Back from a brand that sells pet and family gadgets online. They want a home companion camera robot: it drives about the floor, shows the absent owner the room, talks, listens, and has a face that shows moods. A charging dock comes with it. They'd take 100,000 sets a year.

**What they need**
- Robot within 130 mm in every direction, to pass under furniture. Robot and dock together at most 1.1 kg, for the parcel rate.
- Four hours' driving on a charge. Our electronics people put that at 4.6 W from a 3.7 V battery.
- Full again within five hours from a 5 V, 2 A USB-C supply, on the dock or by cable. Plug bodies are 12.35 x 6.5 mm.
- It finds the dock and charges unaided.
- 0.4 m/s on hard floor, door sills of 10 mm, ramps of 15 degrees. It must look all round without room to manoeuvre.
- At least 120 degrees of view, by day and in the dark, recorded on a microSD card (15 x 11 x 1 mm).
- Knocked over by a dog, it gets up by itself. It never drives off a stair.
- Pet hair and damp, freshly mopped floors are normal.

**Shipping and returns**
Their last gadget came back with flat batteries and loose insides. This one must start after six months in a warehouse and survive a 0.8 m drop in its carton. Their returns desk wants to change a battery or a worn running part in ten minutes with one screwdriver.

**Money**
It sells at about $160, so they want the set at about $60 ex works.

**Who makes it**
A plastics moulder with hand assembly benches. Its mould tools take one side slide at most, and it has no two-colour moulding machines.

# The design

**What the floor, the dog and the parcel ask**

The robot should weigh about 0.66 kg, which leaves the rest of the parcel limit for the dock. On a 15 degree ramp that pulls back with 0.66 × 9.81 × sin 15° = 1.7 N. Two driven sides at 18 mm radius share it, so each needs 0.015 N m. With drag I allow 0.022 N m. The 10 mm sill sets the ground clearance. The dog asks for a round body with its weight low.

**A ball on two short tracks**

The body is a ball of 58 mm radius, centred 52 mm above the floor. Two wheels and a castor would be cheaper, but a free wheel must have a radius well above 10 mm to roll over the sill. A 30 mm castor sweeps a well just where battery and weight should lie. Two tracks drive over their whole length and turn the robot on the spot. Their wheels stand 40 mm apart, which makes each track 78 mm long.

A tilting camera would need a third motor and a cable across a joint. A fixed 137 degree lens, aimed 18 degrees up, avoids both and helps the price.

**Sharing out the width**

Four hours at 4.6 W take 18.4 Wh. One 3.4 Ah cell would last 2.7 hours, so I use two 18650 cells in parallel, 5 Ah in all. They lie one above the other. Side by side, they would push each track's outer face from 30.5 to about 40 mm from the middle, beyond the ball's half width of 35 mm near the floor.

From the middle outward come the battery (to 9.4 mm), the gears (9.8 to 19), the track (21 to 30.5) and the shell's well wall at 32.

**Forty to one beside a battery**

Only 11.6 mm lie between battery and track, so a gearmotor on the wheel's axis won't fit: the motor can alone is 25 mm long. I put the motor above the track, with its shaft pointing inward, and lead the power down through spur gears: 12 into 36, 12 into 40, and 12 into a ring of 48 inside the rear wheel. The ring gives the last 4 to 1 with no added width.

A brushed 130-size motor suits the price better than a brushless one. Its 13,000 rpm gives 325 rpm at the wheel, or 0.61 m/s. Stalled through its bridge it gives 4.1 mN m × 40 × 0.73 = 0.12 N m. That puts 0.12 / 0.012 = 10 N on the ring's teeth and bends the steel pinion shaft at its outer bush with 10 × 5.2 / 2.5 = about 21 MPa. The teeth see about 10 / (3.8 × 0.5 × 0.4) = 13 MPa. Acetal yields at about 60 and the shaft's steel above 300, so both are light loads.

The gear case is glass-filled nylon, because one stiff piece must hold every gear centre. Wheels and compound gears are acetal. The shaft is nickel-plated against damp. A drum on the case runs inside the wheel's mouth with a 0.4 mm gap, to keep hair from the ring gear.

The track is an endless rubber moulding on fixed centres. It is stretched by 2.4 %, so it needs no tensioner. What storage takes off that stretch is to be tested.

**Weight where it rights the robot**

A zinc die casting is ballast, battery cradle and mount for both drives at once, which saves a separate frame for the drives. Its bow fills the nose to keep the front wheels down on a sill. Two zinc side weights sit low in the shell. By my mass sum the centre of mass lies 13 mm below the ball's centre and 4.5 mm ahead of the tracks' middle. More zinc would right the robot better, but it would use up what is left of the parcel limit.

**A face without a window**

One flat screen 90 mm wide would sit at least 21 mm behind the ball's skin and take the camera's room. Two round screens, 38 mm across and turned 39 degrees outward, lie only about 7 mm behind it.

Two-colour moulding would make a dark visor with clear eyes, but the maker has no such machine. So a smoked polycarbonate visor, 1.4 mm thick, is bonded on a black mask with a round opening for each eye. Both pass infrared for night vision. Foam seals keep the night lamps' light out of lens and range sensor.

**Shells that leave the tool with one slide**

At 100,000 a year, moulds pay for themselves. Lower shell and cap are ABS with 1.8 mm walls, cheap and tough. The lower shell spends its one slide on the speaker grille. The rear band is drawn backward, so its screw wells and USB opening need none. That opening is 12.8 × 7 mm, for the plug's 12.35 × 6.5. Chassis and face frame are PC-ABS.

**Backing onto the dock**

Wireless charging needs coils and electronics at both ends, which the price won't bear. Instead the robot reverses over a raised tongue, just under 40 mm wide, between tracks 42 mm apart. Two sprung brass rollers meet gold-plated pads in its belly. Shallow seats stop the rear wheels when the rollers reach the pads' middle.

The camera finds a reflective square on the dock and the robot turns about. Two rear receivers then follow coded infrared beams, so it needs no rear camera. A steel plate weighs the dock down.

With nothing to watch the floor behind, the robot could back down a stair. So, at the cost of one more bought part, an infrared floor sensor sits on a tab of the speaker box and looks straight down through a notch in the lower shell's back edge. The notch runs with the tool's pull and needs no slide.

**Power, wires and the warehouse**

The charger takes at most 1.5 A, and the electronics run straight from the supply while docked, so a flat robot still starts. Holding the top key for 3 s parts the battery from everything but 5 µA, and it ships like that.

No cable crosses a moving joint. The flat cables of camera and eyes are long enough to plug in with the face held 25 mm ahead.

**Built from the keel up, opened from below**

The ballast comes first, then pads, drives, wheels and tracks. Chassis, boards, face, visor and cap follow. The battery goes in late, so no board is handled live, and the speaker box closes its bay. The lower shell and belly cover come last and carry no wires.

For repair, four screws free the lower shell and bare the tracks. Two more free the speaker box, and the battery slides out backward. For the carton drop, foam squeezed from 6 to 4 mm holds the pack down, and two ribs on the speaker box stop it lengthwise.

**Check against the brief**

- **Size:** met, 116 × 116 × 111 mm of 130.
- **Mass:** met, 0.95 kg of 1.1 with the dock.
- **Four hours:** 18.5 / 4.6 = 4.0 h, with nothing in hand for ageing cells. Two 3 Ah cells would give 4.8 h but take 4 h to charge before the slow finish, so the pack has to be settled against both limits before release. To be tested.
- **Recharge:** 5 Ah at 1.5 A takes 3.3 h, and about 4 h with the slow finish. To be tested on the first boards.
- **Speed:** met by calculation. At 0.4 m/s the motor still has (1 − 0.4 / 0.61) × 0.12 = 0.04 N m a side, against 0.007 allowed for drag. Carpet is to be tested.
- **Ramp:** the torque is met, 0.022 N m against 0.035 rated. Grip is to be tested.
- **Sill:** the lowest point between the tracks, the pads, clears 11.8 mm. The skirts outside them clear only 6 mm, so the tracks must lift them over. The climb is to be tested.
- **Looking round:** met, it turns on the spot within its own 116 mm. Even at a grip of 1, scrub takes 0.66 × 9.81 × 40 / (4 × 51.5) × 0.018 = 0.023 N m a side of the 0.035 rated.
- **View:** met by day, 137 degrees against 120. That the two lamps light as much in the dark isn't shown; their beam angle has to be worked out. Night range is to be tested.
- **Card, speech and moods:** card socket, microphone, speaker and eye screens are fitted. Sound is to be tested.
- **Getting up:** missed. Tipped sideways by more than about 38 degrees, it can come to rest on its flank and a track's edge, because the tracks stand out of the ball. Rounder flanks would cost the tracks their width. So before release the lower shell's flanks must bulge outward past the tracks instead, within the (130 − 116) / 2 = 7 mm a side that the size limit leaves. How far has to be worked out and tested by tipping it every way, and the dock's side guides may have to move apart. The model still lacks these flanks.
- **Stairs:** ahead, the range sensor sees the floor 140 to 190 mm away, and braking from 0.6 m/s at 2 m/s² takes 90 mm. That leaves 50 mm, or 0.08 s, for the sensor's delay. To be tested. In reverse, the floor sensor sees an edge 44 mm behind the tracks' middle, and the centre of mass lies 4.5 mm ahead of that middle. Braking at 2 m/s² shifts the load back by 39 × 2 / 9.81 = 8 mm, which leaves 44 + 4.5 − 8 = about 40 mm. So the controller holds reverse to 0.2 m/s, which takes 10 mm to brake and 10 mm more for a delay of 0.05 s. An edge met more than about 50 degrees askew can take one track first, so the robot backs up only onto the dock or along the way it has just come. To be tested.
- **Finding the dock:** to be tested, and with it that the floor sensor doesn't take the dock's black plastic for an edge.
- **Hair and damp:** to be tested.
- **Six months' storage:** 5 µA × 4,380 h = 22 mAh, which is little out of 5,000. The cells' own loss is to be tested.
- **Carton drop:** to be tested.
- **Ten-minute repair:** six screws, in two lengths but with the same cross recess, free the battery. A wheel also needs its clip prised off, which calls for a flat blade. So a screw must replace the clip, or the buyer be asked to allow a second tool. The time is to be tested.
- **Price:** not costed; quotes must be summed against the $60. Brushed motors, moulded gears, the fixed camera, plain contacts and the ballast as frame serve it.

One more risk is mine: the gear seats need bores within 0.04 mm either way, closer than moulding usually holds. The first lot must be gauged.

design.py (build123d, millimetres) builds the pieces and their assembly, and ends with product, the parts list, where each made piece names the folder of its shop programs. Its other words: bodies: what moves as one, the first standing still; joins: how the copies of a body hold; joints: a tree, each at 0 in the pose drawn; after: joints that move first; holds_by: the pair that keeps a setting, or hand, or load; loose: taken away before the rest moves; stops: copies that meet at the end of a range; couples: gears, screws, belts and cables; rolls: how it runs on the floor; cables: drawn only; order: each copy with the way it comes from, and how far; show: about six seconds of the product at work; along: threaded on before the wire is fixed; yearly: how many are made in a year; spec: the ratings, loads, sizes and flows of such a product; turn: leaves its place by turning; drives: what moves each axis; tools: tool points with their payload; tolerances: datums, sizes and fits that matter, by piece. Part 1 of 3:

FILE: design.py
import functools
import math

from build123d import *


# The robot faces -y and its left side is +x. Shells and frames are drawn about the floor point under the ball's centre.
UP, DOWN, FORE, AFT, LEFT = Vector(0, 0, 1), Vector(0, 0, -1), Vector(0, -1, 0), Vector(0, 1, 0), Vector(1, 0, 0)
SIDES = (1, -1)
DRAFT = 0.7  # on bosses, ribs and hidden walls
PILOT, CLEAR, HEAD_ROOM, BOSS = 1.6, 2.3, 4.4, 4.0  # for 2 mm thread-forming screws
ZINC_PILOT = 1.8  # the same screws form their thread in zinc in a wider hole
GLUE_GAP, LEAD_IN = 0.06, 0.3  # in bonded seats, and the chamfer at a bore's mouth
CORNER_R = 0.8  # where hidden walls and ribs meet

# Ball
BALL_R, BALL_Z, WALL = 58, 52, 1.8
CENTRE = Vector(0, 0, BALL_Z)
ROOM_R = BALL_R - WALL
VISOR_ROOM, MASK_ROOM = 56.6, 55.2  # inside the smoked visor, and inside the black mask that lines it
LAP, LAP_PLAY, BROW_GAP = 1.8, 0.1, 14  # at each seam a lip runs in a rebate of the next shell; the brow's leaves this half width to the cap's tongues
CHIN_SEAM_Z, CHIN_SEAM_ANGLE, BAND_LOW = 52.8, 20.4, 59.3  # the visor's lower edge: height at y = 0, slope, level at the back
BROW_SEAM_Z, BROW_SEAM_ANGLE, BAND_HIGH = 69.3, 40, 75  # its upper edge
RIM_Z, RIM_ANGLE, TEMPLE_R, RIM_EDGE = 67.1, 32, 3, 0.5  # the helmet's rim
HELMET_LONG, HELMET_TILT = 103, 4  # the cap's back is half an ellipsoid of this length
VISOR_END, NAPE_START, NAPE_WALL, BAND_PLAY = 27, 15, 1.6, 0.05
NAPE_FLANGE, NAPE_FLANGE_T = 5, 1.2  # it is bonded inside the cap
BELLY_Z, BELLY_WALL, BELLY_HALF = 12, 1.6, 19
BELLY_KNEE, BELLY_RISE, TAIL_Z = 29, 10, 14.2  # the belly rises at the back, to pass over the dock's tongue before the tracks reach the ramp
ARCH_X, ARCH_Y, ARCH_R = 32, 41.5, 3
SKIRT_Z, SKIRT_R, SKIRT_HALF = 6, 57, 38  # the skirts' lower edge beside the tracks: height, radius, half length

# Face
EYE_AZIMUTH, EYE_RISE, SCREEN_D, SCREEN_AT = 39, 17.5, 38, 51.3  # the lit disc, and how far out from the ball's centre it lies
EYE_SEAT, SCREEN_FRAME_D, SCREEN_T = 48.5, 39.6, 1.2
EYE_OPENING, EYE_FLAT = 40, 51.8  # the mask is flattened round each eye, so that it hides none of it from the side
CAMERA_RISE, RING_D, GLASS_D, GLASS_AT, GLASS_T = 18, 17.6, 13.4, 56.5, 0.6
SENSOR_WINDOW_D = 12.4
SENSOR_CHIP, SENSOR_BOARD, NIGHT_LAMP_X = (6.4, 3, 1.5), (24, 9.4, 1), 9.5
GASKET_T, LENS_COLLAR_T, GASKET_WEB, LENS_NOSE_D, LENS_NOSE_L = 2.5, 3, 3, 10, 2.5  # foam shuts the night lamps' light out of range sensor and lens
PLUG_TAPER = 8  # the bonded windows sit in conical seats
BUTTON_Y, BUTTON_D, MIC_Y, MIC_HOLE = -9.6, 15.6, 4.5, 2.2
BUTTON_TRAVEL, BUTTON_FLOAT = 0.25, 0.3  # the float keeps the switch open whatever the tolerances

# Tracks
WHEEL_Y, WHEEL_Z, WHEEL_R, WHEEL_TEETH = 20, 19, 17.4, 24
TRACK_X, TRACK_W, BAND_T, TREAD_T = 21, 9.5, 1.0, 0.6
LUGS, LUG_H, TREADS = 41, 2.3, 36
BAND_INSET, SHOULDER_W, SHOULDER_DEEP = 0.2, 1.2, 0.5
# The track is drawn as moulded, in rubber of 70 Shore A. The wheels stretch it by 4.4 mm or 2.4 %, hub play counted, to 1.7 N in each run
TRACK_GRIP = 0.45
TRACK_R, TRACK_Y = WHEEL_R - TRACK_GRIP, WHEEL_Y - TRACK_GRIP
FLANGE_T, RING_T, DRUM_R, RECESS_R, SPIGOT_R = 1.2, 1.0, 14.5, 12.8, 14.2
MOUTH_R, SHIELD_T, SHIELD_GAP = 13.3, 0.9, 0.4  # the gear case's shield runs in the drive wheel's mouth, as a labyrinth
MOUTH_DEEP = SHIELD_T + SHIELD_GAP
WEB_AT, WEB_T, HUB_FROM, HUB_TO, HUB_D, HUB_BORE = 5.5, 1.5, 2.8, 8.4, 7, 4.07
GATE_PIP_R, GATE_PIP_D = 8, 1.8  # a wheel is gated on a pip on its web, clear of the track
AXLE_D, AXLE_HOLE, KNURL_D, KNURL_L, AXLE_HEAD_D, AXLE_HEAD_T = 3.96, 4, 4.08, 4.4, 5.2, 0.8
AXLE_X, AXLE_SEAT, CLIP_X, AXLE_END = 18.5, 23.7, 29.55, 31.2  # under the head, the boss's end, the clip, the tip
AXLE_BOSS_D, AXLE_RIB_L, AXLE_RIB_H = 8, 12.5, 1.6
CLIP_GROOVE, CLIP_D, CLIP_T = 3.2, 7, 0.6  # DIN 6799
FENDER_R, FENDER_T = 21.5, 1.3

# Gearing, 40 to 1: 12 into 36, 12 into 40, 12 into the wheel's ring of 48
MODULE, SHIFT, BACKLASH = 0.5, 0.3, 0.1
PINION_Z, COMPOUND_Z, OUTPUT_Z, RING_Z = 12, 36, 40, 48
RING_TIP_R, RING_FILLET = 11.7, 0.3  # the ring's teeth are as long as the pinion allows, which makes up for the hub's play
COMPOUND_BORE, COVER_SPIGOT = 2.07, 0.04  # the cover's rim stands out so far, and centres it in the case
SEAT_BAND, SEAT_POSITION = 0.04, 0.15  # gear cases, gears and wheels are precision mouldings: plus or minus on a bore, and the zone of its axis
PINION_TIP_D, PINION_BORE = MODULE * (PINION_Z + 2 + 2 * SHIFT), 2
COMPOUND_ANGLE, MOTOR_ANGLE = 112, 120  # of each axis, seen from the one before
COVER_X, COVER_T, CASE_X, CASE_T, CASE_RIM = 9.8, 1.3, 17.5, 1.5, 1.2
COMPOUND_X, COMPOUND_W, OUTPUT_X, OUTPUT_W, PINION_W, MOTOR_PINION_W = 11.6, 2, 14.1, 3.2, 3.8, 2.8
SHAFT_D, JOURNAL_D, JOURNAL_L, SHAFT_FLAT, SHAFT_PLAY, GEAR_PIN_D, GEAR_PIN_L = 3, 2, 3, 1.1, 0.04, 2, 9
BUSH_L, OUTER_BUSH_D, INNER_BUSH_D, BUSH_GRIP = 3, 5, 4, 0.03  # each bush is pressed in lightly, against a shoulder
GEAR_PIN_X, PIN_BOSS_X, SCREW_SEAT_X = 10.45, 20.4, 18.4
MOTOR_D, MOTOR_FLATS, MOTOR_L, MOTOR_SCREWS, MOTOR_SHAFT_D = 20.1, 15.1, 25, 6.2, 2
MOTOR_HOLE, MOTOR_SEAT, MOTOR_PLAY = 7.7, 1.6, 0.05  # the pinion passes the hole, and a collar places the can
MOTOR_SCREW_HOLE = 2.2  # M2, ISO 273 fine
COVER_SCREWS = [(4.6, 23.5), (27.2, 45)]
STERN_Y = 36.4
CASE_SCREWS = [(-28, 28), (-7, 32), (STERN_Y, 27)]

# Ballast, battery and speaker
CELL_D, PACK_L, PACK_Y = 18.8, 68, -2.5
KEEL_HALF, KEEL_TOP, KEEL_GAP, CHEEK_LOW, CHEEK_T, BALLAST_TOP = 9.4, 18, 0.2, 15.2, 5.6, 42
BALLAST_FRONT, KEEL_FRONT, BOW_BACK, BOW_TOP, CHEEK_BACK, STERN_FRONT, BALLAST_BACK = -52.5, -37.5, -37, 39, -2.5, 33.9, 39
BALLAST_R = MASK_ROOM - 0.3
BOW_SLOTS, BOW_SLOT_W, BOW_WALL = (3.6, 10.8), 2.2, 3  # the bow fills the nose, so that the front wheels stay down on a step; slots keep its walls even
SIDE_X, SIDE_T, SIDE_TOP, SIDE_SEAT, SIDE_SCREW_X, SIDE_SCREW_Y = 34.6, 5.4, 38.2, 36.4, 43.4, 9  # with these the centre of mass lies 13 below the ball's, and 4.5 ahead
BELLY_SCREW_X, SHELL_LUG = 14, (10, 17.2, 33.2)  # a lug's inner and outer x, and its tip's y
BELLY_SCREWS = [(s * BELLY_SCREW_X, t * STERN_Y) for s in SIDES for t in SIDES]
PAD_X, PAD_Y, PAD_W, PAD_L, PAD_T, PAD_TAB, PAD_BEND, PAD_PROUD = 4, 5, 4.6, 18, 0.4, 4.2, 0.4, 0.2
CARRIER_HALF, CARRIER_L, CARRIER_EAR, CARRIER_EAR_T = 7.8, 22.4, (8, 6.5), 1.2
SPEAKER_Z, SPEAKER_D, SPEAKER_NOTCH, BOX_STAND, BOX_WALL, BOX_RIB_X = 43, 28, 2.4, 2, 1.4, 6.2
SPEAKER_SEAT, SPEAKER_DIP = 53, 9.5  # it faces straight out of the ball, with its rim 0.3 from the shell all round the grille
SPEAKER_SCREWS = [(s * BELLY_SCREW_X, -11.5) for s in SIDES]
FLOOR_SENSOR, FLOOR_SENSOR_LOW, FLOOR_TAB_LOW = (10, 9, 3.5), -25, -26.5  # width, height, depth; the lower ends of sensor and tab, from the speaker box's middle
FLOOR_NOTCH = (11, 46.5)  # width, and y of its back edge
FOAM, FOAM_Y, FOAM_STEP = (12, 26, 6), 8.75, 2  # squeezed to 4, under a step in the deck

# Chassis, face frame and boards
DECK_Z, DECK_T, DECK_R, DECK_FRONT = 61.2, 1.6, 53.8, -31.5
DECK_RIBS, RIB_DEEP = ((-7, 42), (24.5, 46)), 5  # y and half length of those underneath
BALLAST_LEGS = [(s * 14.6, y, BALLAST_TOP) for s in SIDES for y in (-23, STERN_Y)]
FRAME_Z, FRAME_TOP, FRAME_T, FRAME_R, FRAME_BACK = 42, 90, 1.6, 53.8, -12.5
NOSE_SEAT, CHIN_SEAT, CHIN_LEAN, CHEEK_SEAT, CHEEK_LEAN = 47, 48.5, 2, 45, 8
PLINTH_Y, PLINTH_HALF, PLINTH_TOP, SENSOR_PLUG = -51.5, 13.6, 57.6, (9, 4.2)  # the plinth holds the range sensor 0.4 behind its window
FRAME_LEGS = [(s * 44.5, DECK_RIBS[0][0], 49) for s in SIDES]
LENS_D, CAMERA_SCREWS, EYE_PLUG = 12, 9, (14, 8)
BROW_SCREW, BROW_LUG_Z, LUG_T = (0, -25.5), 95.7, 1.5
VISOR_SCREWS = [(s * 42.5, 20) for s in SIDES]
UPRIGHT_X, UPRIGHT_FRONT, BAND_SCREW, NAPE_SCREW, WELL_FLOOR = 27, 27.5, (41.5, 68), (34.6, 81), 1.4
BOARD_T, DRIVE_BOARD_Z, MAIN_BOARD_Z, BUTTON_BOARD_Z, BUTTON_BOARD_T = 1.2, 66, 79, 97.9, 1.0
DRIVE_OUTLINE = [(23, -22), (23, 39), (14, 39), (14, 48.5), (9, 52)]  # the left half
MAIN_OUTLINE = [(32, -16), (32, 25), (16, 25), (16, 33), (9, 47.4)]
DRIVE_SCREWS = [(s * x, y) for s in SIDES for x, y in ((19, -2), (10.4, 43.5))]
MAIN_SCREWS = [(s * 28, y) for s in SIDES for y in (-2.5, 21)]
PAD_SOCKET, SENSOR_SOCKET, MOTOR_SOCKET, USB_Y = (-12.6, -16.4), (13, -18.2), (17.4, 11), 48.4
BATTERY_SOCKET, SPEAKER_SOCKET = (0, 34.5), (0, 42.8)  # they hang under the drive board, over the battery door
PLUG_REACH, PLUG_Z = 4.4, 3.2  # from the middle of a 2 mm side-entry socket to its mouth, and its wires' height
UPRIGHT_PLUG_Y, UPRIGHT_PLUG_Z = 1.75, 8.6  # the same of a top-entry one
HARNESS_X, HARNESS_Y, FLEX_Y, EYE_FLEX_X, KEY_SOCKET, COAX_SOCKET = 12, -2, -10.6, 15, (19.5, 21.2), (12, 28.3)
RECEIVER_X, RECEIVER_Y, FIN_X, FIN_Y, FIN_TOP = 17.2, 35.6, 15.2, (40, 48), 74  # a fin hides the other side from each dock receiver
BUTTON_SCREWS = [(s * 12.5, BUTTON_Y) for s in SIDES]
BUTTON_BOARD = (32, 27, -3.5)  # width, length, y of its middle
BUTTON_SOCKET = (9, 6)
COLLAR_Z, SWITCH_H = 104.5, 4.3
PORT, PORT_R = (12.8, 7, 68.8), 1.2  # width, height and z of its middle: it takes the overmould of a USB-C plug, 12.35 x 6.5
FLAP_X, FLAP_LAP, FLAP_T, DISH_X, DISH_DEEP = (-11.8, 10.2), 1, 0.9, (7.6, 14.5), 0.75  # a cover's flap ends over a dish for a fingernail
TETHER, TETHER_D, TETHER_HOLE, BARB_D, TETHER_TRAVEL = (-9.6, 1.7), 1.5, 1.8, 2.3, 6  # from the middle of its opening
CARD, CARD_SOCKET, CARD_Z = (11, 15, 1), (-0.425, 38.6), 80.6  # microSD, in a push-push socket that throws it out by 4
CARD_END, CARD_MOUTH, CARD_PLUG_WALL = CARD_SOCKET[1] + 9.7, (13, 5.8, 82.5), 0.8  # the mouth is tall enough for a fingertip to push the card
CHIP, CHIP_T, CHIP_Y, THERMAL_PAD, THERMAL_PAD_T = 10, 0.9, 2, 10, 2
SPREADER_T, SPREADER_RISE, SPREADER_HALF, SPREADER_FOOT, SPREADER_ANGLE, SPREADER_BEND = 0.8, 2.6, 32, 24, 45, 0.8
SPREADER_Y = (-6.5, 25)

# Dock, drawn about the floor point under its contacts
DOCK_AT = Pos(-6, 176, 0)
DOCK_PLAN = [(0, 215, 250), (40, -15, 16.7), (-120, 0, 177), (23, 54, 24.3), (8, 66, 25)]  # arcs of its left half: x, y, radius
DOCK_LOW, DOCK_TOP, RAMP_Z, RAMP_SLOPE, LIP_Y, LIP_FRONT, LIP_Z = 0.5, 8.2, 5.2, 0.075, -14, -36, 1.4
GUIDE_Y, GUIDE_Z, GUIDE_R, GUIDE_X, GUIDE_LEAN, GUIDE_EDGE, GUIDE_BLEND = 16.5, 4.5, 27, 47.5, 6, 1.2, 4
GUIDE_BROW, COVE_R, COVE_Y, COVE_RUN_OUT = 2, 3, (-9, 40), 7  # the rounding of a guide's inner edge, and the blend along its inner foot
SEAT_X, SEAT_Y, SEAT_DEEP = (20, 32), WHEEL_Y - PAD_Y, 1.2  # the rear wheels drop into these seats as the rollers reach the pads' middle
TONGUE_PLAN = [(4.5, -12, 15), (7.5, 25, 12)]
TONGUE_Z, TONGUE_SLOPE = 14.9, 0.09
TOWER_FOOT, TOWER_HEAD, TOWER_HIGH = (31.3, 51.3, 87.5, 9, 20), (29, 56, 83.8, 8.5, 18), 104  # half width, front, back, front and back radius
CROWN = [(52, 91.5, 0.8), (64, 99, 5), (74, 102, 8), (87, 100, 14)]  # sections of the tower's top: y, height, and how far its shoulders fall
CROWN_FLAT, CROWN_HALF, CROWN_EDGE = 12, 32, 1.2  # half widths of its flat middle and over its shoulders
WINDOW_W, WINDOW_H, WINDOW_Z = 55, 14, 75.4
LAMP_Y, LAMP_W, LAMP_T = 60.6, 10.4, 1.8
TARGET_W, TARGET_H, TARGET_Z, TARGET_LINE, TARGET_T = 30, 29, 52.3, 3.8, 0.2
ROLLER_X, ROLLER_Z, ROLLER_D, ROLLER_W, ROLLER_EDGE, RIVET_D = 4, 16, 5.2, 3.2, 0.2, 1.5
LEAF_Z, LEAF_T, LEAF_BEND, LEAF_GAP, LEAF_SCREW, LEAF_PEG, LEAF_END = 12.2, 0.3, 0.6, 3.6, 22, 27, 31
LEAF_EAR_W, LEAF_EAR_R, LEAF_ROOT, LEAF_HOLE, LEAF_PEG_D, LEAF_PRELOAD, LEAF_STROKE = 3.8, 1.7, 2.6, 2.2, 1.4, 0.25, 3.2
DOCK_COVER_Z, DOCK_COVER_T, DOCK_ROOM_FRONT, WEIGHT_T, DOCK_WELL_TOP = 1, 1.2, -8, 3, 4.2
DOCK_SCREWS = [(23, 61), (-23, 61), (0, 12)]
TONGUE_SCREWS = [(12, 18, 4.4), (-12, 18, 4.4), (0, -15, 2.3)]
MASTS, MAST_TOP, MAST_FLOOR = [(s * 13, 70) for s in SIDES], 70, 1.6
WIRE_HOLES, WIRE_HOLE = [(0, 32.5), (0, 60)], (6.4, 5)  # they pass a two-way plug
FEET = [(s * x, y) for s in SIDES for x, y in ((36, -17), (20, 74))]
INLET_W, INLET_H, INLET_L, INLET_BACK = 12, 5.5, 11, TOWER_FOOT[2] - 0.2
INLET_Z = DOCK_TOP + 1.2  # a plug's overmould, 6.5 thick, clears the base by 0.7
BEACON_PLAN = [(19, 64, 7), (13, 71, 9)]
INLET_SOCKET_Y, CONTACT_SOCKET_Y = 74, 63
BAFFLE_X, BAFFLE_Y, BAFFLE_WALL_X, BAFFLE_H, BAFFLE_T = RECEIVER_X, 64.2, 6, 5, 1.2
BEAM_X, VANE_L, VANE_NOSE = 2.2, 6.5, 1.9  # each lamp's distance from its vane, the vane's reach and its nose's half width


def tan(degrees):
    return math.tan(math.radians(degrees))


def polar(r, degrees, about=(0, 0)):
    return about[0] + r * math.cos(math.radians(degrees)), about[1] + r * math.sin(math.radians(degrees))


def facing(azimuth, rise):
    """The way out of the ball, so many degrees to the left of ahead and above level."""
    flat, z = polar(1, rise)
    y, x = polar(flat, azimuth)
    return Vector(x, -y, z)


def on_ball(way, r=0):
    """A plane square to that way, r from the ball's centre, with its x level."""
    return Plane(CENTRE + way * r, x_dir=UP.cross(way), z_dir=way)


EYES = [facing(s * EYE_AZIMUTH, EYE_RISE) for s in SIDES]
NOSE, CHIN = facing(0, CAMERA_RISE), facing(0, CHIN_LEAN)
VISOR_PULL = facing(0, 90 - CHIN_SEAM_ANGLE)
RIM_WAY = facing(0, 90 - RIM_ANGLE)
REAR_AXIS = (WHEEL_Y, WHEEL_Z)
SHAFT_AXIS = polar(MODULE * (RING_Z - PINION_Z) / 2, 90, REAR_AXIS)
COMPOUND_AXIS = polar(MODULE * (OUTPUT_Z + PINION_Z) / 2, COMPOUND_ANGLE, SHAFT_AXIS)
MOTOR_AXIS = polar(MODULE * (COMPOUND_Z + PINION_Z) / 2, MOTOR_ANGLE, COMPOUND_AXIS)
SENSOR_AT = Location(Plane((0, PLINTH_Y, BALL_Z), x_dir=LEFT, z_dir=CHIN))
SENSOR_LEAD = SENSOR_AT.position
SIDE_SCREWS = [(s * SIDE_SCREW_X, t * SIDE_SCREW_Y, SIDE_SEAT) for s in SIDES for t in SIDES]
CASE_OUT, SHIELD_OUT, DECK_TOP, LUG_Z, PACK_BACK = CASE_X + CASE_T, TRACK_X + SHIELD_T, DECK_Z + DECK_T, KEEL_TOP - WALL, PACK_Y + PACK_L / 2
GEAR_ROOM = [(*SHAFT_AXIS, 10.9), (*COVER_SCREWS[1], 2.6), (*MOTOR_AXIS, 8.7), (*COVER_SCREWS[0], 2.6), (*REAR_AXIS, AXLE_HEAD_D / 2 + 0.3)]


# Shapes that several pieces are cut from

def rod(at, d, h, way=UP):
    return Solid.make_cylinder(d / 2, h, Plane(at, z_dir=way))


def post(tip, d, h, way=DOWN, draft=DRAFT):
    """A drafted boss or core, d across at its tip, that widens over h toward its root."""
    return Solid.make_cone(d / 2, d / 2 + h * tan(draft), h, Plane(tip, z_dir=way))


def pilot(mouth, depth, way):
    """A moulded hole for a thread-forming screw."""
    return post(Vector(mouth) + way * depth, PILOT - 0.1, depth, -way)


def lead_in(mouth, d, way):
    """The chamfer at the mouth of a bore that runs that way."""
    return Solid.make_cone(d / 2 + LEAD_IN, d / 2, LEAD_IN, Plane(mouth, z_dir=way))


def drilled(at, d, depth, way):
    """A drilled hole with its 118 degree point."""
    return rod(at, d, depth, way) + Solid.make_cone(d / 2, 0, 0.3 * d, Plane(Vector(at) + way * depth, z_dir=way))


def brick(x0, x1, y0, y1, z0, z1):
    return Solid.make_box(abs(x1 - x0), abs(y1 - y0), abs(z1 - z0), Plane((min(x0, x1), min(y0, y1), min(z0, z1))))


def beyond(at, way, size=400):
    """All that lies past a plane."""
    return Plane(at, z_dir=way) * brick(-size / 2, size / 2, -size / 2, size / 2, 0, size)


def hoop(circles, grow=0):
    """The face that a taut band makes round circles (x, y, radius), listed anticlockwise."""
    ring = [(x, y, r + grow) for x, y, r in circles]
    pairs = list(zip(ring, ring[1:] + ring[:1]))
    normals = [math.degrees(math.atan2(b[1] - a[1], b[0] - a[0]) - math.acos((a[2] - b[2]) / math.dist(a[:2], b[:2]))) for a, b in pairs]
    edges = []
    for k, (a, b) in enumerate(pairs):
        sweep = (normals[k] - normals[k - 1]) % 360
        edges.append(Edge.make_three_point_arc(*(polar(a[2], normals[k] - sweep * f, a) for f in (1, 0.5, 0))))
        edges.append(Edge.make_line(polar(a[2], normals[k], a), polar(b[2], normals[k], b)))
    return Face(Wire(edges))


def both_sides(half):
    """The circles of a symmetric outline, from those of its +x half, front to back."""
    return half + [(-x, y, r) for x, y, r in half[::-1] if x]


def oblong(x0, x1, y0, y1, r):
    return [(x1 - r, y0 + r, r), (x1 - r, y1 - r, r), (x0 + r, y1 - r, r), (x0 + r, y0 + r, r)]


def slot(w, h, x=0, y=0):
    return [(x + s * (w - h) / 2, y, h / 2) for s in SIDES]


def prism(circles, plane, h, draft=0, grow=0):
    """That outline, raised by h from a plane (lowered, if h is negative); it narrows by the draft."""
    face = plane * hoop(circles, grow)
    if not draft:
        return Solid.extrude(face, plane.z_dir * h)
    if face.normal_at().dot(plane.z_dir) * h < 0:
        face = -face
    return Solid.extrude_taper(face, plane.z_dir * h, draft)


def root_fillet(circles, plane, way, draft=0, grow=0, r=CORNER_R):
    """The foot of a wall or rib of that outline, with its fillet; it stands up (way = 1) or hangs from a plane."""
    with BuildPart() as foot:
        add([prism(circles, plane, way * 2 * r, draft, grow), prism(circles, plane, -way, grow=grow + 2 * r)])
        floor = foot.faces().filter_by(plane).sort_by(Axis(plane.origin, plane.z_dir))[1]
        fillet(floor.inner_wires()[0].edges(), r)
        split(bisect_by=plane, keep=Keep.TOP if way > 0 else Keep.BOTTOM)
    return foot.part


def pocket(circles, plane, h, draft=0, grow=0, r=CORNER_R):
    """A prism whose far end is rounded, to cut a room with a filleted floor."""
    with BuildPart() as room:
        add(prism(circles, plane, h, draft, grow))
        fillet(room.faces().filter_by(plane).sort_by(Axis(plane.origin, plane.z_dir * h))[-1].edges(), r)
    return room.part


def level(z):
    return Plane.XY.offset(z)


def across(points, half=80):
    """A side view (y, z, and a radius where the corner is round), drawn right across."""
    with BuildPart() as part:
        with BuildSketch(Plane.YZ) as view:
            Polygon(*[p[:2] for p in points], align=None)
            for y, z, r in (p for p in points if len(p) == 3):
                fillet(view.vertices().sort_by_distance((y, z, 0))[0], r)
        extrude(amount=half, both=True)
    return part.part


def turned(points):
    """A solid of revolution about z, from its half section (r, z)."""
    with BuildPart() as part:
        with BuildSketch(Plane.XZ):
            Polygon(*points, align=None)
        revolve(axis=Axis.Z)
    return part.part


def ball(r):
    return Pos(CENTRE) * Rot(0, 0, 90) * Solid.make_sphere(r)


def bowl(r, way):
    """Half a ball that runs on along a way as a drafted cone, so that a core can leave it."""
    lean, reach = 1, 30
    edge = polar(r, -lean)
    with BuildPart() as part:
        with BuildSketch(Plane.YZ):
            with BuildLine():
                ThreePointArc((0, -r), polar(r, -45), edge)
                Polyline(edge, (edge[0] + reach * tan(lean), edge[1] + reach), (0, edge[1] + reach), (0, -r))
            make_face()
        revolve(axis=Axis.Z)
    return Plane(CENTRE, x_dir=LEFT if way.Z > 0 else -LEFT, z_dir=way) * part.part


@functools.cache
def helmet(inset=0):
    """The cap's body: a ball in front that runs out backward as an ellipsoid."""
    r = BALL_R - inset
    front = [polar(r, a) for a in range(180, 89, -10)]
    back = [((HELMET_LONG - inset) * c, r * s) for c, s in (polar(1, a) for a in range(84, 41, -6))]
    with BuildPart() as part:
        with BuildSketch(Plane.YZ):
            with BuildLine():
                Spline(*[(y, -z) for y, z in front[1:] + back])
                Polyline((back[-1][0], -back[-1][1]), (back[-1][0], 0), (front[1][0], 0), (front[1][0], -front[1][1]))
            make_face()
        revolve(axis=Axis.Y)
    return Pos(CENTRE) * Rot(HELMET_TILT, 0, 0) * part.part


def chin_seam(y):
    return CHIN_SEAM_Z + y * tan(CHIN_SEAM_ANGLE)


def brow_seam(y):
    return BROW_SEAM_Z - y * tan(BROW_SEAM_ANGLE)


def rim_seam(y):
    return RIM_Z + y * tan(RIM_ANGLE)


@functools.cache
def under_visor(lift=0):
    knee = (BAND_LOW - CHIN_SEAM_Z) / tan(CHIN_SEAM_ANGLE)
    return across([(-90, -30), (90, -30), (90, BAND_LOW + lift), (knee, BAND_LOW + lift, 25), (-90, chin_seam(-90) + lift)])


@functools.cache
def over_visor(lift=0):
    temple = (BROW_SEAM_Z - RIM_Z) / (tan(BROW_SEAM_ANGLE) + tan(RIM_ANGLE))
    return across([(-90, brow_seam(-90) + lift), (temple, rim_seam(temple) + lift, TEMPLE_R), (90, rim_seam(90) + lift), (90, 170), (-90, 170)])


def over_band(grow=0):
    front, low = NAPE_START - grow, BAND_HIGH - grow
    return across([(front, low), (70, low), (70, low + 45), (front - 45 * tan(CHIN_SEAM_ANGLE + 2), low + 45)])


def lapped(r, lap):
    """The part of a ball that the visor covers, run on under the shells beside it."""
    with BuildPart() as zone:
        add(ball(r))
        for waste in (under_visor(-lap), over_visor(lap / RIM_WAY.Z), over_band(), beyond((0, VISOR_END + lap, 0), AFT)):
            add(waste, mode=Mode.SUBTRACT)
    return zone.part


def rebate(low=0, high=120):
    """Room for the lips of mask and rear band, between two heights"""
    return ball(VISOR_ROOM - GLUE_GAP + LAP_PLAY) & brick(-70, 70, -70, 70, low, high)


def seat(way, d, play=0, length=10):
    """The conical seat of a bonded window that is d across where it shows."""
    outer = math.sqrt(BALL_R**2 - d**2 / 4)
    return post(CENTRE + way * (outer - 4), d - 8 * tan(PLUG_TAPER) - 2 * play, length, way, PLUG_TAPER)


def track_plan(r):
    return [(s * WHEEL_Y, WHEEL_Z, r) for s in SIDES]


def screw_well(tip, depth, way, wall=1.3):
    """The outside and the inside of a well whose floor a screw's head bears on."""
    return post(tip, HEAD_ROOM + 2 * wall, depth, way), post(Vector(tip) + way * WELL_FLOOR, HEAD_ROOM, depth + 10, way) + rod(Vector(tip) - way, CLEAR, 3, way)


def over_belly(lift=0):
    return across([(-70, BELLY_Z + lift), (BELLY_KNEE, BELLY_Z + lift, 20), (70, BELLY_Z + lift + (70 - BELLY_KNEE) * tan(BELLY_RISE)), (70, 120), (-70, 120)])


def gear_face(teeth, shift, thinner=BACKLASH / 2, tip=None, root=None):
    """Involute teeth of 20 degrees, the first one on +x."""
    pitch = MODULE * teeth / 2
    base = pitch * math.cos(math.radians(20))
    tip, root = tip or pitch + MODULE * (1 + shift), root or pitch - MODULE * (1.25 - shift)
    involute = lambda r: math.degrees(math.tan(a := math.acos(min(base / r, 1))) - a)
    half = lambda r: math.degrees((MODULE * (math.pi / 2 + 2 * shift * tan(20)) - thinner) / (2 * pitch)) + involute(pitch) - involute(r)
    start, step, edges = max(root, base), 360 / teeth, []
    flank = (start, (2 * start + tip) / 3, tip)
    for a in (k * step for k in range(teeth)):
        for s in SIDES:
            edges.append(Edge.make_three_point_arc(*(polar(r, a + s * half(r)) for r in flank)))
            if start > root:
                edges.append(Edge.make_line(polar(root, a + s * half(start)), polar(start, a + s * half(start))))
        edges.append(Edge.make_line(polar(tip, a - half(tip)), polar(tip, a + half(tip))))
        edges.append(Edge.make_line(polar(root, a + half(start)), polar(root, a + step - half(start))))
    face = Face(Wire(edges))
    return face if face.normal_at().Z > 0 else -face


# Shells

@functools.cache
def make_lower_shell():
    with BuildPart() as inside:  # walls of the wheel wells, and bosses
        for s in SIDES:
            wall = prism(oblong(s * (ARCH_X + 0.6) - 1.2, s * (ARCH_X + 0.6) + 1.2, -50, 50, 0.6), level(0), 44, 0.55)
            add(wall & (prism(track_plan(FENDER_R + FENDER_T), Plane.YZ.offset(-50), 100) + brick(-50, 50, -42, 42, 0, WHEEL_Z + 8)))
        for x, y, z in SIDE_SCREWS:
            add(post((x, y, z), BOSS - 0.1, 34, draft=0.55))
            add(rod((x, y, z), PILOT, 6.5, DOWN), mode=Mode.SUBTRACT)
        add(ball(ROOM_R + 0.6), mode=Mode.INTERSECT)
    with BuildPart() as shell:
        add(ball(BALL_R))
        add(under_visor(), mode=Mode.INTERSECT)
        add(bowl(ROOM_R, UP) - under_skirts(WALL), mode=Mode.SUBTRACT)
        add(rebate() + rod(CENTRE, 2 * (VISOR_ROOM - LAP_PLAY), 10) - under_visor(-LAP - 0.2), mode=Mode.SUBTRACT)  # above the equator it runs straight up, for the core
        add((ball(VISOR_ROOM + 0.4) & brick(-3, 3, -70, -40, 20, 50)) - under_visor(-LAP - 0.2), mode=Mode.SUBTRACT)  # clears the mask's gate
        add(inside.part)
        add(under_skirts(), mode=Mode.SUBTRACT)
        add(prism(oblong(-ARCH_X, ARCH_X, -ARCH_Y, ARCH_Y, ARCH_R), level(44), -50, 0.55, grow=0.3), mode=Mode.SUBTRACT)
        add(sound_holes() + [under_tail(), floor_notch()], mode=Mode.SUBTRACT)
        for x, y in BELLY_SCREWS:  # lugs, which the belly cover's screws clamp to the ballast
            add(shell_lug(x, y, TAIL_Z + 0.2, KEEL_TOP, 50) & ball(ROOM_R + 0.6))
            add([shell_lug(x, y, 0, LUG_Z), rod((x, y, LUG_Z), CLEAR, WALL)], mode=Mode.SUBTRACT)
    return shell.part


def shell_lug(x, y, z0, z1, root=ARCH_Y + 0.1):
    inner, outer, tip = SHELL_LUG
    return brick(math.copysign(inner, x), math.copysign(outer, x), math.copysign(tip, y), math.copysign(root, y), z0, z1)


def under_skirts(lift=0):
    """Beside the tracks the ball is cut off in a shallow arc, which passes over a step's edge."""
    arc = rod((-BALL_R, 0, SKIRT_Z + SKIRT_R), 2 * (SKIRT_R - lift), 2 * BALL_R, LEFT)
    return [brick(s * (ARCH_X - 2), s * (BALL_R - 2), -SKIRT_HALF, SKIRT_HALF, 0, 30) - arc for s in SIDES]


def under_tail(lift=0):
    """The shell's back edge stands as high as the belly's"""
    return brick(-BELLY_HALF, BELLY_HALF, BELLY_KNEE, 60, 0, TAIL_Z + lift)


def sound_holes(length=12):
    """The speaker's grille at the back"""
    spots = [(0, 0)] + [polar(4.2 * ring, 60 * k / ring) for ring in (1, 2) for k in range(6 * ring)]
    return [rod((x, 50, SPEAKER_Z + z), 2.2, length, AFT) for x, z in spots]


def floor_notch():
    """The floor sensor looks down through the shell's back edge here"""
    w, back = FLOOR_NOTCH
    return prism(oblong(-w / 2, w / 2, ARCH_Y - 4, back, 0.6), level(25), -15, 0.55)


@functools.cache
def make_belly_cover():
    with BuildPart() as cover:
        add(ball(BALL_R) & over_belly())
        add(ball(ROOM_R) & over_belly(BELLY_WALL), mode=Mode.SUBTRACT)
        add(prism(oblong(-BELLY_HALF, BELLY_HALF, 0.3 - ARCH_Y, ARCH_Y - 0.3, 2.5), level(0), LUG_Z), mode=Mode.INTERSECT)
        wells = [screw_well((x, y, LUG_Z), LUG_Z - BELLY_Z, DOWN, 1.1) for x, y in BELLY_SCREWS]
        add([outside & over_belly(0.6) & ball(BALL_R - 0.6) for outside, _ in wells])
        add([hollow for _, hollow in wells], mode=Mode.SUBTRACT)
        add(prism(carrier_plan(), level(BELLY_Z - 1), 4, grow=0.4), mode=Mode.SUBTRACT)
    return cover.part


def carrier_plan():
    return oblong(-CARRIER_HALF, CARRIER_HALF, PAD_Y - CARRIER_L / 2, PAD_Y + CARRIER_L / 2, 1)


def carrier_ears(play=0):
    w, length = CARRIER_EAR
    middles = [PAD_Y + s * (PAD_L / 2 + 0.6 + length / 2) for s in SIDES]
    return [prism(oblong(-w / 2, w / 2, y - length / 2, y + length / 2, 1), level(BELLY_Z + BELLY_WALL), CARRIER_EAR_T, grow=play) for y in middles]


def make_pad_carrier():
    """It stays on the ballast with the pads and their lead, so that no wire ties the belly cover to the robot"""
    with BuildPart() as carrier:
        add([prism(carrier_plan(), level(BELLY_Z), BELLY_WALL), *carrier_ears()])
        for x in (PAD_X, -PAD_X):  # beds and slots for the charging pads
            x0, x1 = x - PAD_W / 2 - 0.1, x + PAD_W / 2 + 0.1
            add(brick(x0, x1, PAD_Y - PAD_L / 2, PAD_Y + PAD_L / 2, 0, BELLY_Z + PAD_T - PAD_PROUD), mode=Mode.SUBTRACT)
            add([brick(x0, x1, PAD_Y + s * (PAD_L / 2 - 0.9), PAD_Y + s * (PAD_L / 2 + 0.1), 0, 20) for s in SIDES], mode=Mode.SUBTRACT)
    return carrier.part


def visor_seats():
    return [(NOSE, RING_D), (FORE, SENSOR_WINDOW_D)]


def visor_lugs():
    """Each lug's outline, its screw and the height of its underside"""
    temples = [([(x, y, 3), (math.copysign(50, x), y + 1, 3.5)], (x, y), BAND_HIGH - LUG_T) for x, y in VISOR_SCREWS]
    return temples + [([(*BROW_SCREW, 3), (0, -36, 3.5)], BROW_SCREW, BROW_LUG_Z)]


@functools.cache
def make_visor():
    """One skin without a seam, through which the eyes shine."""
    with BuildPart() as visor:
        add(lapped(BALL_R, 0))
        add(bowl(VISOR_ROOM, -VISOR_PULL), mode=Mode.SUBTRACT)
        add([seat(way, d) for way, d in visor_seats()], mode=Mode.SUBTRACT)
    return visor.part


@functools.cache
def make_face_mask():
    """It lines the visor, hides all but the eyes, and carries the lips and the lugs"""
    with BuildPart() as mask:
        add(lapped(VISOR_ROOM - GLUE_GAP, LAP))
        add(over_visor() & brick(-BROW_GAP, BROW_GAP, -70, 0, 60, 120), mode=Mode.SUBTRACT)
        add(bowl(MASK_ROOM, -VISOR_PULL), mode=Mode.SUBTRACT)
        for way in EYES:
            add([beyond(CENTRE + way * EYE_FLAT, way), rod(CENTRE + way * EYE_SEAT, EYE_OPENING, 10, way)], mode=Mode.SUBTRACT)
        for outline, (x, y), z in visor_lugs():
            add(Solid.extrude(level(z) * hoop(outline), VISOR_PULL * (LUG_T / VISOR_PULL.Z)) & ball(MASK_ROOM + 0.6))
            add(rod(Vector(x, y, z + LUG_T / 2) - VISOR_PULL * 2, 2.7, 4, VISOR_PULL), mode=Mode.SUBTRACT)
        add([seat(way, d + 0.2) for way, d in visor_seats()], mode=Mode.SUBTRACT)
    return mask.part


def rear_wells(screw):
    y, z = screw
    return [screw_well((s * UPRIGHT_X, y, z), 16, AFT, 1.2) for s in SIDES]


def from_behind(x0, x1, z0, z1, r, grow=0):
    """An oblong, carried straight through the ball's back."""
    return prism(oblong(x0, x1, z0, z1, r), Plane.XZ.offset(-40), -20, grow=grow)


def mouth(opening, grow=0):
    w, h, z = opening
    return from_behind(-w / 2, w / 2, z - h / 2, z + h / 2, PORT_R, grow)


def flap_outline(opening, x0, x1):
    _, h, z = opening
    return from_behind(x0, x1, z - h / 2 - FLAP_LAP, z + h / 2 + FLAP_LAP, 2)


def tether_root(opening, r=ROOM_R):
    x, z = TETHER[0], opening[2] + TETHER[1]
    return Vector(x, math.sqrt(r**2 - x**2 - (z - BALL_Z) ** 2), z)


def covered(opening):
    """What a shell gives up for an opening with a cover: the mouth, the dish and the tether's hole."""
    return [mouth(opening), flap_outline(opening, *DISH_X) - ball(BALL_R - DISH_DEEP), rod(tether_root(opening) + FORE * 2, TETHER_HOLE, 6, AFT)]


def tethered_flap(opening):
    """The flap stops on the shell. Its stem slides as far as the barb, and keeps the open cover."""
    barb = tether_root(opening) + FORE * (TETHER_TRAVEL + 0.4)
    return [(flap_outline(opening, *FLAP_X) & ball(BALL_R + FLAP_T)) - ball(BALL_R), rod(barb, TETHER_D, tether_root(opening, BALL_R + FLAP_T / 2).Y - barb.Y, AFT),
            Solid.make_cone(BARB_D / 2, 0.5, 2, Plane(barb, z_dir=FORE))]


@functools.cache
def make_rear_band():
    with BuildPart() as band:
        add(ball(BALL_R) - ball(ROOM_R))
        low, high, reach = BAND_LOW + BAND_PLAY, BAND_HIGH - BAND_PLAY, BALL_R + 2 - VISOR_END  # its edges are drafted, the upper one enough to clear the nape's gate
        add(across([(VISOR_END, low), (VISOR_END + reach, low + reach * tan(0.55)), (VISOR_END + reach, high - reach * tan(0.9)), (VISOR_END, high)]), mode=Mode.INTERSECT)
        add(rebate() - beyond((0, VISOR_END + LAP + 0.2, 0), AFT), mode=Mode.SUBTRACT)
        lips = [brick(-70, 70, VISOR_END + LAP + 0.4, 70, z - LAP, z + LAP) for z in (BAND_LOW, BAND_HIGH)]
        add([(ball(VISOR_ROOM - GLUE_GAP) - ball(MASK_ROOM)) & lip for lip in lips])
        add([outside & ball(ROOM_R + 0.6) for outside, _ in rear_wells(BAND_SCREW)])
        add([hollow for _, hollow in rear_wells(BAND_SCREW)] + covered(PORT), mode=Mode.SUBTRACT)
    return band.part


@functools.cache
def make_port_cover():
    with BuildPart() as cover:
        add(mouth(PORT, 0.05) & ball(BALL_R + FLAP_T / 2))
        add(mouth(PORT, 0.25) & ball(ROOM_R - 0.1))  # a bead that springs out behind the wall
        add(ball(ROOM_R - 0.7), mode=Mode.SUBTRACT)
        add(tethered_flap(PORT))
    return cover.part


@functools.cache
def make_card_cover():
    with BuildPart() as cover:  # its plug is hollow, and takes the card's end
        add(mouth(CARD_MOUTH, 0.05) & ball(BALL_R + FLAP_T / 2))
        add([mouth(CARD_MOUTH, -CARD_PLUG_WALL), ball(ROOM_R + 0.1)], mode=Mode.SUBTRACT)
        add(tethered_flap(CARD_MOUTH))
    return cover.part


def cap_tongues():
    """Two tongues that slip under the mask's brow"""
    rim, inner = over_visor(), ball(MASK_ROOM - 1.25)
    strips = brick(6, BROW_GAP - 1, -45, -20, 80, 110) + brick(1 - BROW_GAP, -6, -45, -20, 80, 110)
    blade = (ball(MASK_ROOM - 0.15) - inner) & strips & over_visor(-3.2)
    root = (ball(ROOM_R + 0.8) - inner) & strips & rim
    return (blade + root) - beyond((0, -30, 96), facing(180, -3))


def cap_holes():
    return [post((0, BUTTON_Y, COLLAR_Z - 1), BUTTON_D + 0.3, 10, UP), post((0, MIC_Y, BUTTON_BOARD_Z + 2), MIC_HOLE - 0.25, 14, UP)]


@functools.cache
def make_cap():
    with BuildPart() as fittings:  # button collar, board bosses and microphone duct
        add(post((0, BUTTON_Y, COLLAR_Z + BUTTON_FLOAT), BUTTON_D + 2.8, 8, UP))
        board_top = BUTTON_BOARD_Z + BUTTON_BOARD_T
        for x, y in BUTTON_SCREWS:
            add(post((x, y, board_top), BOSS, 12, UP))
            add(rod((x, y, board_top), PILOT, 6), mode=Mode.SUBTRACT)
        add(post((0, MIC_Y, board_top + 1.5), 4.4, 12, UP))
        add(helmet(WALL / 2), mode=Mode.INTERSECT)
    with BuildPart() as cap:
        add(helmet())
        add(over_visor(), mode=Mode.INTERSECT)
        fillet(cap.faces().filter_by(GeomType.REVOLUTION)[0].edges(), RIM_EDGE)
        add(helmet(WALL), mode=Mode.SUBTRACT)
        add(rebate(60) - over_visor(LAP / RIM_WAY.Z + 0.3), mode=Mode.SUBTRACT)
        add([fittings.part, cap_tongues()])
        add(cap_holes(), mode=Mode.SUBTRACT)
    return cap.part


def rim_plane(lift=0):
    return Vector(0, 0, RIM_Z) + RIM_WAY * lift


@functools.cache
def make_nape():
    with BuildPart() as hollow:  # inside the flange
        add(helmet(WALL + GLUE_GAP + NAPE_FLANGE_T) & beyond(rim_plane(NAPE_WALL), RIM_WAY))
        fillet(hollow.faces().filter_by(Plane(rim_plane(), z_dir=RIM_WAY))[0].edges(), CORNER_R)
    rim = (rim_plane() - CENTRE).dot(RIM_WAY)
    rise = math.degrees(math.asin((rim - CORNER_R) / (BALL_R + CORNER_R)))
    toe = polar(BALL_R + CORNER_R, rise)[0]
    with BuildPart() as neck:  # the ball, filleted to the rim's underside
        with BuildSketch(Plane.YZ):
            with BuildLine():
                ThreePointArc(polar(BALL_R, -60), (BALL_R, 0), polar(BALL_R, rise))
                RadiusArc(polar(BALL_R, rise), (toe, rim), CORNER_R)
                Polyline((toe, rim), (0, rim), (0, polar(BALL_R, -60)[1]), polar(BALL_R, -60))
            make_face()
        revolve(axis=Axis.Z)
    with BuildPart() as nape:
        add(Plane(CENTRE, x_dir=-LEFT, z_dir=RIM_WAY) * neck.part)
        add(rod(rim_plane(), 160, NAPE_FLANGE, RIM_WAY))  # the rim's underside and its flange
        add(over_band(), mode=Mode.INTERSECT)
        add(helmet(WALL + GLUE_GAP) + (ball(BALL_R + 0.05) - beyond(rim_plane(), RIM_WAY)), mode=Mode.INTERSECT)
        add([ball(ROOM_R), hollow.part], mode=Mode.SUBTRACT)
        add(rebate(high=BAND_HIGH + LAP + 0.5), mode=Mode.SUBTRACT)
        add([outside & ball(ROOM_R + 0.6) for outside, _ in rear_wells(NAPE_SCREW)])
        add([hollow for _, hollow in rear_wells(NAPE_SCREW)] + covered(CARD_MOUTH), mode=Mode.SUBTRACT)
    return nape.part


@functools.cache
def make_button():
    crown, flange = facing(0, math.degrees(math.acos(-BUTTON_Y / BALL_R))), COLLAR_Z - 1.1
    dish = lambda r: Pos(CENTRE + crown * (BALL_R - 1 + 60)) * Rot(90, 0, 0) * Solid.make_sphere(r)
    with BuildPart() as button:
        add(post((0, BUTTON_Y, 112), BUTTON_D - 0.2, 112 - COLLAR_Z))
        add(dish(60), mode=Mode.SUBTRACT)
        with BuildSketch(level(flange)):  # a flange whose two eyes slide on the cap's bosses
            with Locations((0, BUTTON_Y)):
                Circle(BUTTON_D / 2 + 1.3)
                SlotCenterToCenter(2 * BUTTON_SCREWS[0][0], 7.2)
            with Locations(*BUTTON_SCREWS):
                Circle(BOSS / 2 + 0.3, mode=Mode.SUBTRACT)
        extrude(amount=COLLAR_Z - flange)
        add(post((0, BUTTON_Y, 111), BUTTON_D - 2.8, 9) - dish(61.4), mode=Mode.SUBTRACT)
        stem = BUTTON_BOARD_Z + BUTTON_BOARD_T + SWITCH_H
        add(post((0, BUTTON_Y, stem), 2.2, 8, UP) - dish(60.7))
    return button.part


def ball_at_origin(r):
    return Rot(90, 0, 0) * Solid.make_sphere(r)


def make_camera_ring():
    top, r = math.sqrt(BALL_R**2 - RING_D**2 / 4), RING_D / 2 - GLUE_GAP
    low, bore = top - 2.1, GLASS_D / 2
    with BuildPart() as ring:
        with BuildSketch(Plane.XZ):
            Polygon((bore - 1, low), (r - 2.1 * tan(PLUG_TAPER), low), (r, top), (r - 0.3, top + 0.3), (r - 1.1, top + 0.3), (r - 1.3, top + 0.1),
                    (bore + 0.5, top + 0.4), (bore + GLUE_GAP, GLASS_AT + GLASS_T), (bore + GLUE_GAP, GLASS_AT), (bore - 1, GLASS_AT), align=None)
        revolve(axis=Axis.Z)
    return ring.part

def make_sensor_window():
    top, r = math.sqrt(BALL_R**2 - SENSOR_WINDOW_D**2 / 4), SENSOR_WINDOW_D / 2 - GLUE_GAP
    with BuildPart() as window:
        with BuildSketch(Plane.XZ):
            Polygon((0, top - 3.3), (3.4, top - 3.3), (r - 2 * tan(PLUG_TAPER), top - 2), (r, top), (r - 0.5, top), (2.7, top - 2.1), (0, top - 2.1), align=None)
        revolve(axis=Axis.Z)
    return window.part


def make_sensor_gasket():
    w, h, _ = SENSOR_CHIP
    with BuildPart() as gasket:
        with BuildSketch():
            RectangleRounded(w + 2 * GASKET_WEB, h + 2 * GASKET_WEB, 1)
            Rectangle(w, h, mode=Mode.SUBTRACT)
        extrude(amount=GASKET_T)
    return gasket.part


def make_lens_collar():
    with BuildPart() as collar:
        with BuildSketch():
            Circle(LENS_NOSE_D / 2 + GASKET_WEB)
            Circle(LENS_NOSE_D / 2, mode=Mode.SUBTRACT)
        extrude(amount=LENS_COLLAR_T)
    return collar.part


# Wheels and tracks, about their axis; z = 0 is the face toward the robot's middle

@functools.cache
def wheel_body():
    flange = TRACK_W - FLANGE_T
    with BuildPart() as wheel:
        with BuildSketch(Plane.XZ) as section:
            Polygon((HUB_BORE / 2, HUB_FROM + LEAD_IN), (HUB_BORE / 2 + LEAD_IN, HUB_FROM), (HUB_D / 2, HUB_FROM), (HUB_D / 2, WEB_AT), (RECESS_R, WEB_AT),
                    (RECESS_R + 0.06, MOUTH_DEEP), (MOUTH_R, MOUTH_DEEP), (MOUTH_R, 0), (SPIGOT_R - LEAD_IN, 0), (SPIGOT_R, LEAD_IN), (SPIGOT_R, RING_T),
                    (DRUM_R - 0.1, RING_T), (DRUM_R, flange), (WHEEL_R, flange), (WHEEL_R, TRACK_W), (RECESS_R + 0.3, TRACK_W), (RECESS_R - 0.2, WEB_AT + WEB_T),
                    (HUB_D / 2 + 0.1, WEB_AT + WEB_T), (HUB_D / 2, HUB_TO), (HUB_BORE / 2, HUB_TO), align=None)
            fillet(section.vertices().sort_by_distance((RECESS_R, WEB_AT, 0))[0], RING_FILLET)
        revolve(axis=Axis.Z)
        with BuildSketch(level(flange)):  # teeth between the track's lugs
            with PolarLocations(0, WHEEL_TEETH, 180 / WHEEL_TEETH):
                Polygon((DRUM_R - 0.4, -1.1), (WHEEL_R - 0.02, -0.6), (WHEEL_R - 0.02, 0.6), (DRUM_R - 0.4, 1.1), align=None)
        extrude(amount=RING_T - flange, taper=DRAFT)
        with BuildSketch(level(flange)):  # wedge holes let grit out of the pockets
            with PolarLocations(0, WHEEL_TEETH):
                Polygon((DRUM_R + 0.2, -0.7), (WHEEL_R - 0.8, -0.45), (WHEEL_R - 0.8, 0.45), (DRUM_R + 0.2, 0.7), align=None)
        extrude(amount=FLANGE_T, mode=Mode.SUBTRACT)
        add(post((GATE_PIP_R, 0, TRACK_W), GATE_PIP_D, TRACK_W - WEB_AT - WEB_T, draft=3))
    return wheel.part


@functools.cache
def make_drive_wheel():
    with BuildPart() as wheel:
        add(wheel_body())
        with BuildSketch(level(MOUTH_DEEP)):  # ring gear
            Circle(RECESS_R + 0.4)
            add(gear_face(RING_Z, SHIFT, -BACKLASH, RECESS_R - 0.03, RING_TIP_R), mode=Mode.SUBTRACT)
        extrude(amount=WEB_AT - MOUTH_DEEP)
    return wheel.part


@functools.cache
def make_idler_wheel():
    with BuildPart() as wheel:
        add(wheel_body())
        for k in range(6):  # spokes
            add(Rot(0, 0, 60 * k) * prism([(AXLE_BOSS_D / 2 + 1, 0, 0.5), (MOUTH_R, 0, 0.5)], level(WEB_AT), -WEB_AT + 0.2, DRAFT))
    return wheel.part


def make_wheel_ring():
    bore = 2 * SPIGOT_R + 0.08
    with BuildPart() as ring:
        with BuildSketch():
            Circle(WHEEL_R)
            Circle(WHEEL_R - 1.1, mode=Mode.SUBTRACT)
            Circle(SPIGOT_R + 1.15)
            with PolarLocations(WHEEL_R - 1.6, 6, 180 / WHEEL_TEETH):
                Rectangle(2, 1.2)
            Circle(bore / 2, mode=Mode.SUBTRACT)
        extrude(amount=RING_T)
        add(lead_in((0, 0, RING_T), bore, DOWN), mode=Mode.SUBTRACT)
    return ring.part


def along_track(share):
    """A place on the track's inner face, that share of the way round from its back; x points out of the loop."""
    r = TRACK_R + BAND_T / 2
    bend, run = math.pi * r, 2 * TRACK_Y
    s = (share * 2 * (bend + run) + bend / 2) % (2 * (bend + run))
    half, s = divmod(s, bend + run)
    place = Pos(TRACK_Y - max(s - bend, 0), 0) * Rot(0, 0, math.degrees(min(s, bend) / r) - 90) * Pos(TRACK_R, 0)
    return Rot(0, 0, 180 * half) * place


@functools.cache
def make_track():
    out, middle = BAND_T + TREAD_T, TRACK_W / 2
    lug = Solid.make_loft([Wire.make_polygon([(x, s * w, middle + t * h) for s, t in ((-1, -1), (1, -1), (1, 1), (-1, 1))]) for x, w, h in ((0.3, 1.4, 3.35), (-LUG_H, 0.65, 2.9))], True)
    notch = lambda s: Solid.extrude(Face(Wire.make_polygon([(BAND_T, y, middle + s * z) for y, z in ((0.6, 0.4), (1.3, 0.4), (1.3, middle + 0.1), (-1.1, middle + 0.1))])), (1, 0, 0))
    with BuildPart() as track:
        with BuildSketch(level(BAND_INSET)):
            SlotCenterToCenter(2 * TRACK_Y, 2 * (TRACK_R + out))
        extrude(amount=TRACK_W - 2 * BAND_INSET)
        for end in (0, -1):  # the tread's shoulders
            flank = track.faces().sort_by(Axis.Z)[end]
            chamfer(flank.edges(), SHOULDER_DEEP, SHOULDER_W, reference=flank)
        with BuildSketch():
            SlotCenterToCenter(2 * TRACK_Y, 2 * TRACK_R)
        extrude(amount=TRACK_W, mode=Mode.SUBTRACT)
        add([along_track(k / LUGS) * lug for k in range(LUGS)])
        add([along_track((k + s / 4) / TREADS) * notch(s) for k in range(TREADS) for s in SIDES], mode=Mode.SUBTRACT)
    return track.part


def axle_profile():
    """Half section of the stub axle; z = 0 is the underside of its head"""
    shank, knurl, head, tip = AXLE_D / 2, KNURL_D / 2, AXLE_HEAD_D / 2, AXLE_X - AXLE_END
    return [(0, tip), (shank - 0.3, tip), (shank, tip + 0.3), (shank, -KNURL_L - 0.3), (knurl, -KNURL_L), (knurl, 0), (head, 0),
            (head, AXLE_HEAD_T - 0.2), (head - 0.2, AXLE_HEAD_T), (0, AXLE_HEAD_T)]


GROOVE_Z = (AXLE_X - CLIP_X - CLIP_T - 0.025, AXLE_X - CLIP_X + 0.025)


def make_stub_axle():
    with BuildPart() as axle:
        with BuildSketch(Plane.XZ):
            Polygon(*axle_profile(), align=None)
            with Locations((CLIP_GROOVE / 2, GROOVE_Z[0])):
                Rectangle(1, GROOVE_Z[1] - GROOVE_Z[0], align=Align.MIN, mode=Mode.SUBTRACT)
        revolve(axis=Axis.Z)
    return axle.part


# Gearing

def make_motor_pinion():
    with BuildPart() as pinion:
        extrude(gear_face(PINION_Z, SHIFT), amount=MOTOR_PINION_W)
        Hole(PINION_BORE / 2)
    return pinion.part


def make_compound_gear():
    with BuildPart() as gear:
        extrude(gear_face(COMPOUND_Z, -SHIFT), amount=COMPOUND_W)
        extrude(level(COMPOUND_W) * gear_face(PINION_Z, SHIFT), amount=OUTPUT_X + OUTPUT_W - COMPOUND_X - COMPOUND_W)
        add(Pos(0, 0, COMPOUND_W) * turned([(4.2, 0), (4.4, -0.9), (7, -0.9), (7.2, 0)]), mode=Mode.SUBTRACT)
        Hole(COMPOUND_BORE / 2)
    return gear.part


def make_output_gear():
    with BuildPart() as gear:
        extrude(gear_face(OUTPUT_Z, -SHIFT), amount=OUTPUT_W)
        for z, s in ((0, 1), (OUTPUT_W, -1)):
            add(turned([(3.2, z), (3.4, z + s * 0.8), (7.7, z + s * 0.8), (7.9, z)]), mode=Mode.SUBTRACT)
        with BuildSketch():
            Circle((SHAFT_D - SHAFT_PLAY) / 2 - 0.025)
            split(bisect_by=Plane.YZ.offset(SHAFT_FLAT - 0.02), keep=Keep.BOTTOM)
        extrude(amount=OUTPUT_W, mode=Mode.SUBTRACT)
        chamfer([edge for edge in gear.edges().group_by(Axis.Z)[-1] if math.hypot(edge.center().X, edge.center().Y) < SHAFT_D / 2], LEAD_IN)
    return gear.part


SHAFT_NECK = TRACK_X + MOUTH_DEEP - OUTPUT_X  # from the shaft's shoulder, z = 0, to its teeth


def make_pinion_shaft():
    journal, neck = (JOURNAL_D - SHAFT_PLAY) / 2, (SHAFT_D - SHAFT_PLAY) / 2
    with BuildPart() as shaft:
        with BuildSketch(Plane.XZ):
            Polygon((0, -JOURNAL_L), (journal - 0.2, -JOURNAL_L), (journal, 0.2 - JOURNAL_L), (journal, 0), (neck - 0.2, 0), (neck, 0.2), (neck, SHAFT_NECK), (0, SHAFT_NECK), align=None)
        revolve(axis=Axis.Z)
        extrude(level(SHAFT_NECK) * gear_face(PINION_Z, SHIFT), amount=PINION_W)
        add(brick(SHAFT_FLAT, 3, -2, 2, 0, OUTPUT_W), mode=Mode.SUBTRACT)
    return shaft.part


def ballast_side(z):
    return CASE_X - (z - KEEL_TOP) * tan(DRAFT + 0.3)


def ring_shield():
    """A drum, and under the belly an apron, that close the drive wheel's mouth against grit and hair."""
    sill, r = BELLY_WALL + KEEL_GAP, MOUTH_R - SHIELD_GAP
    drum = post((SHIELD_OUT, *REAR_AXIS), 2 * r, SHIELD_OUT - CASE_OUT, -LEFT)
    hollow = post((CASE_OUT, *REAR_AXIS), 2 * (r - SHIELD_T - 0.1), 5, LEFT) & over_belly(sill + CASE_T)
    with BuildPart() as foot:  # the fillets inside and outside the drum
        with BuildSketch(Plane.XZ) as section:
            inner, outer, blend = r - SHIELD_T - 0.11, r + 0.05, SHIELD_T / 2
            Polygon((inner - 1, -1), (outer + 1, -1), (outer + 1, 0), (outer, 0), (outer - 0.1, 1), (inner + 0.1, 1), (inner, 0), (inner - 1, 0), align=None)
            fillet([section.vertices().sort_by_distance((x, 0, 0))[0] for x in (inner, outer)], blend)
        revolve(axis=Axis.Z)
    return drum - (beyond((TRACK_X, 0, 0), -LEFT) - over_belly(sill)) - hollow + (pointing((CASE_OUT, *REAR_AXIS), LEFT) * foot.part & over_belly(sill))


def motor_outline(grow=0):
    with BuildSketch() as outline:
        Circle(MOTOR_D / 2 + grow)
        Rectangle(2 * MOTOR_D, MOTOR_FLATS + 2 * grow, mode=Mode.INTERSECT)
    return outline.sketch
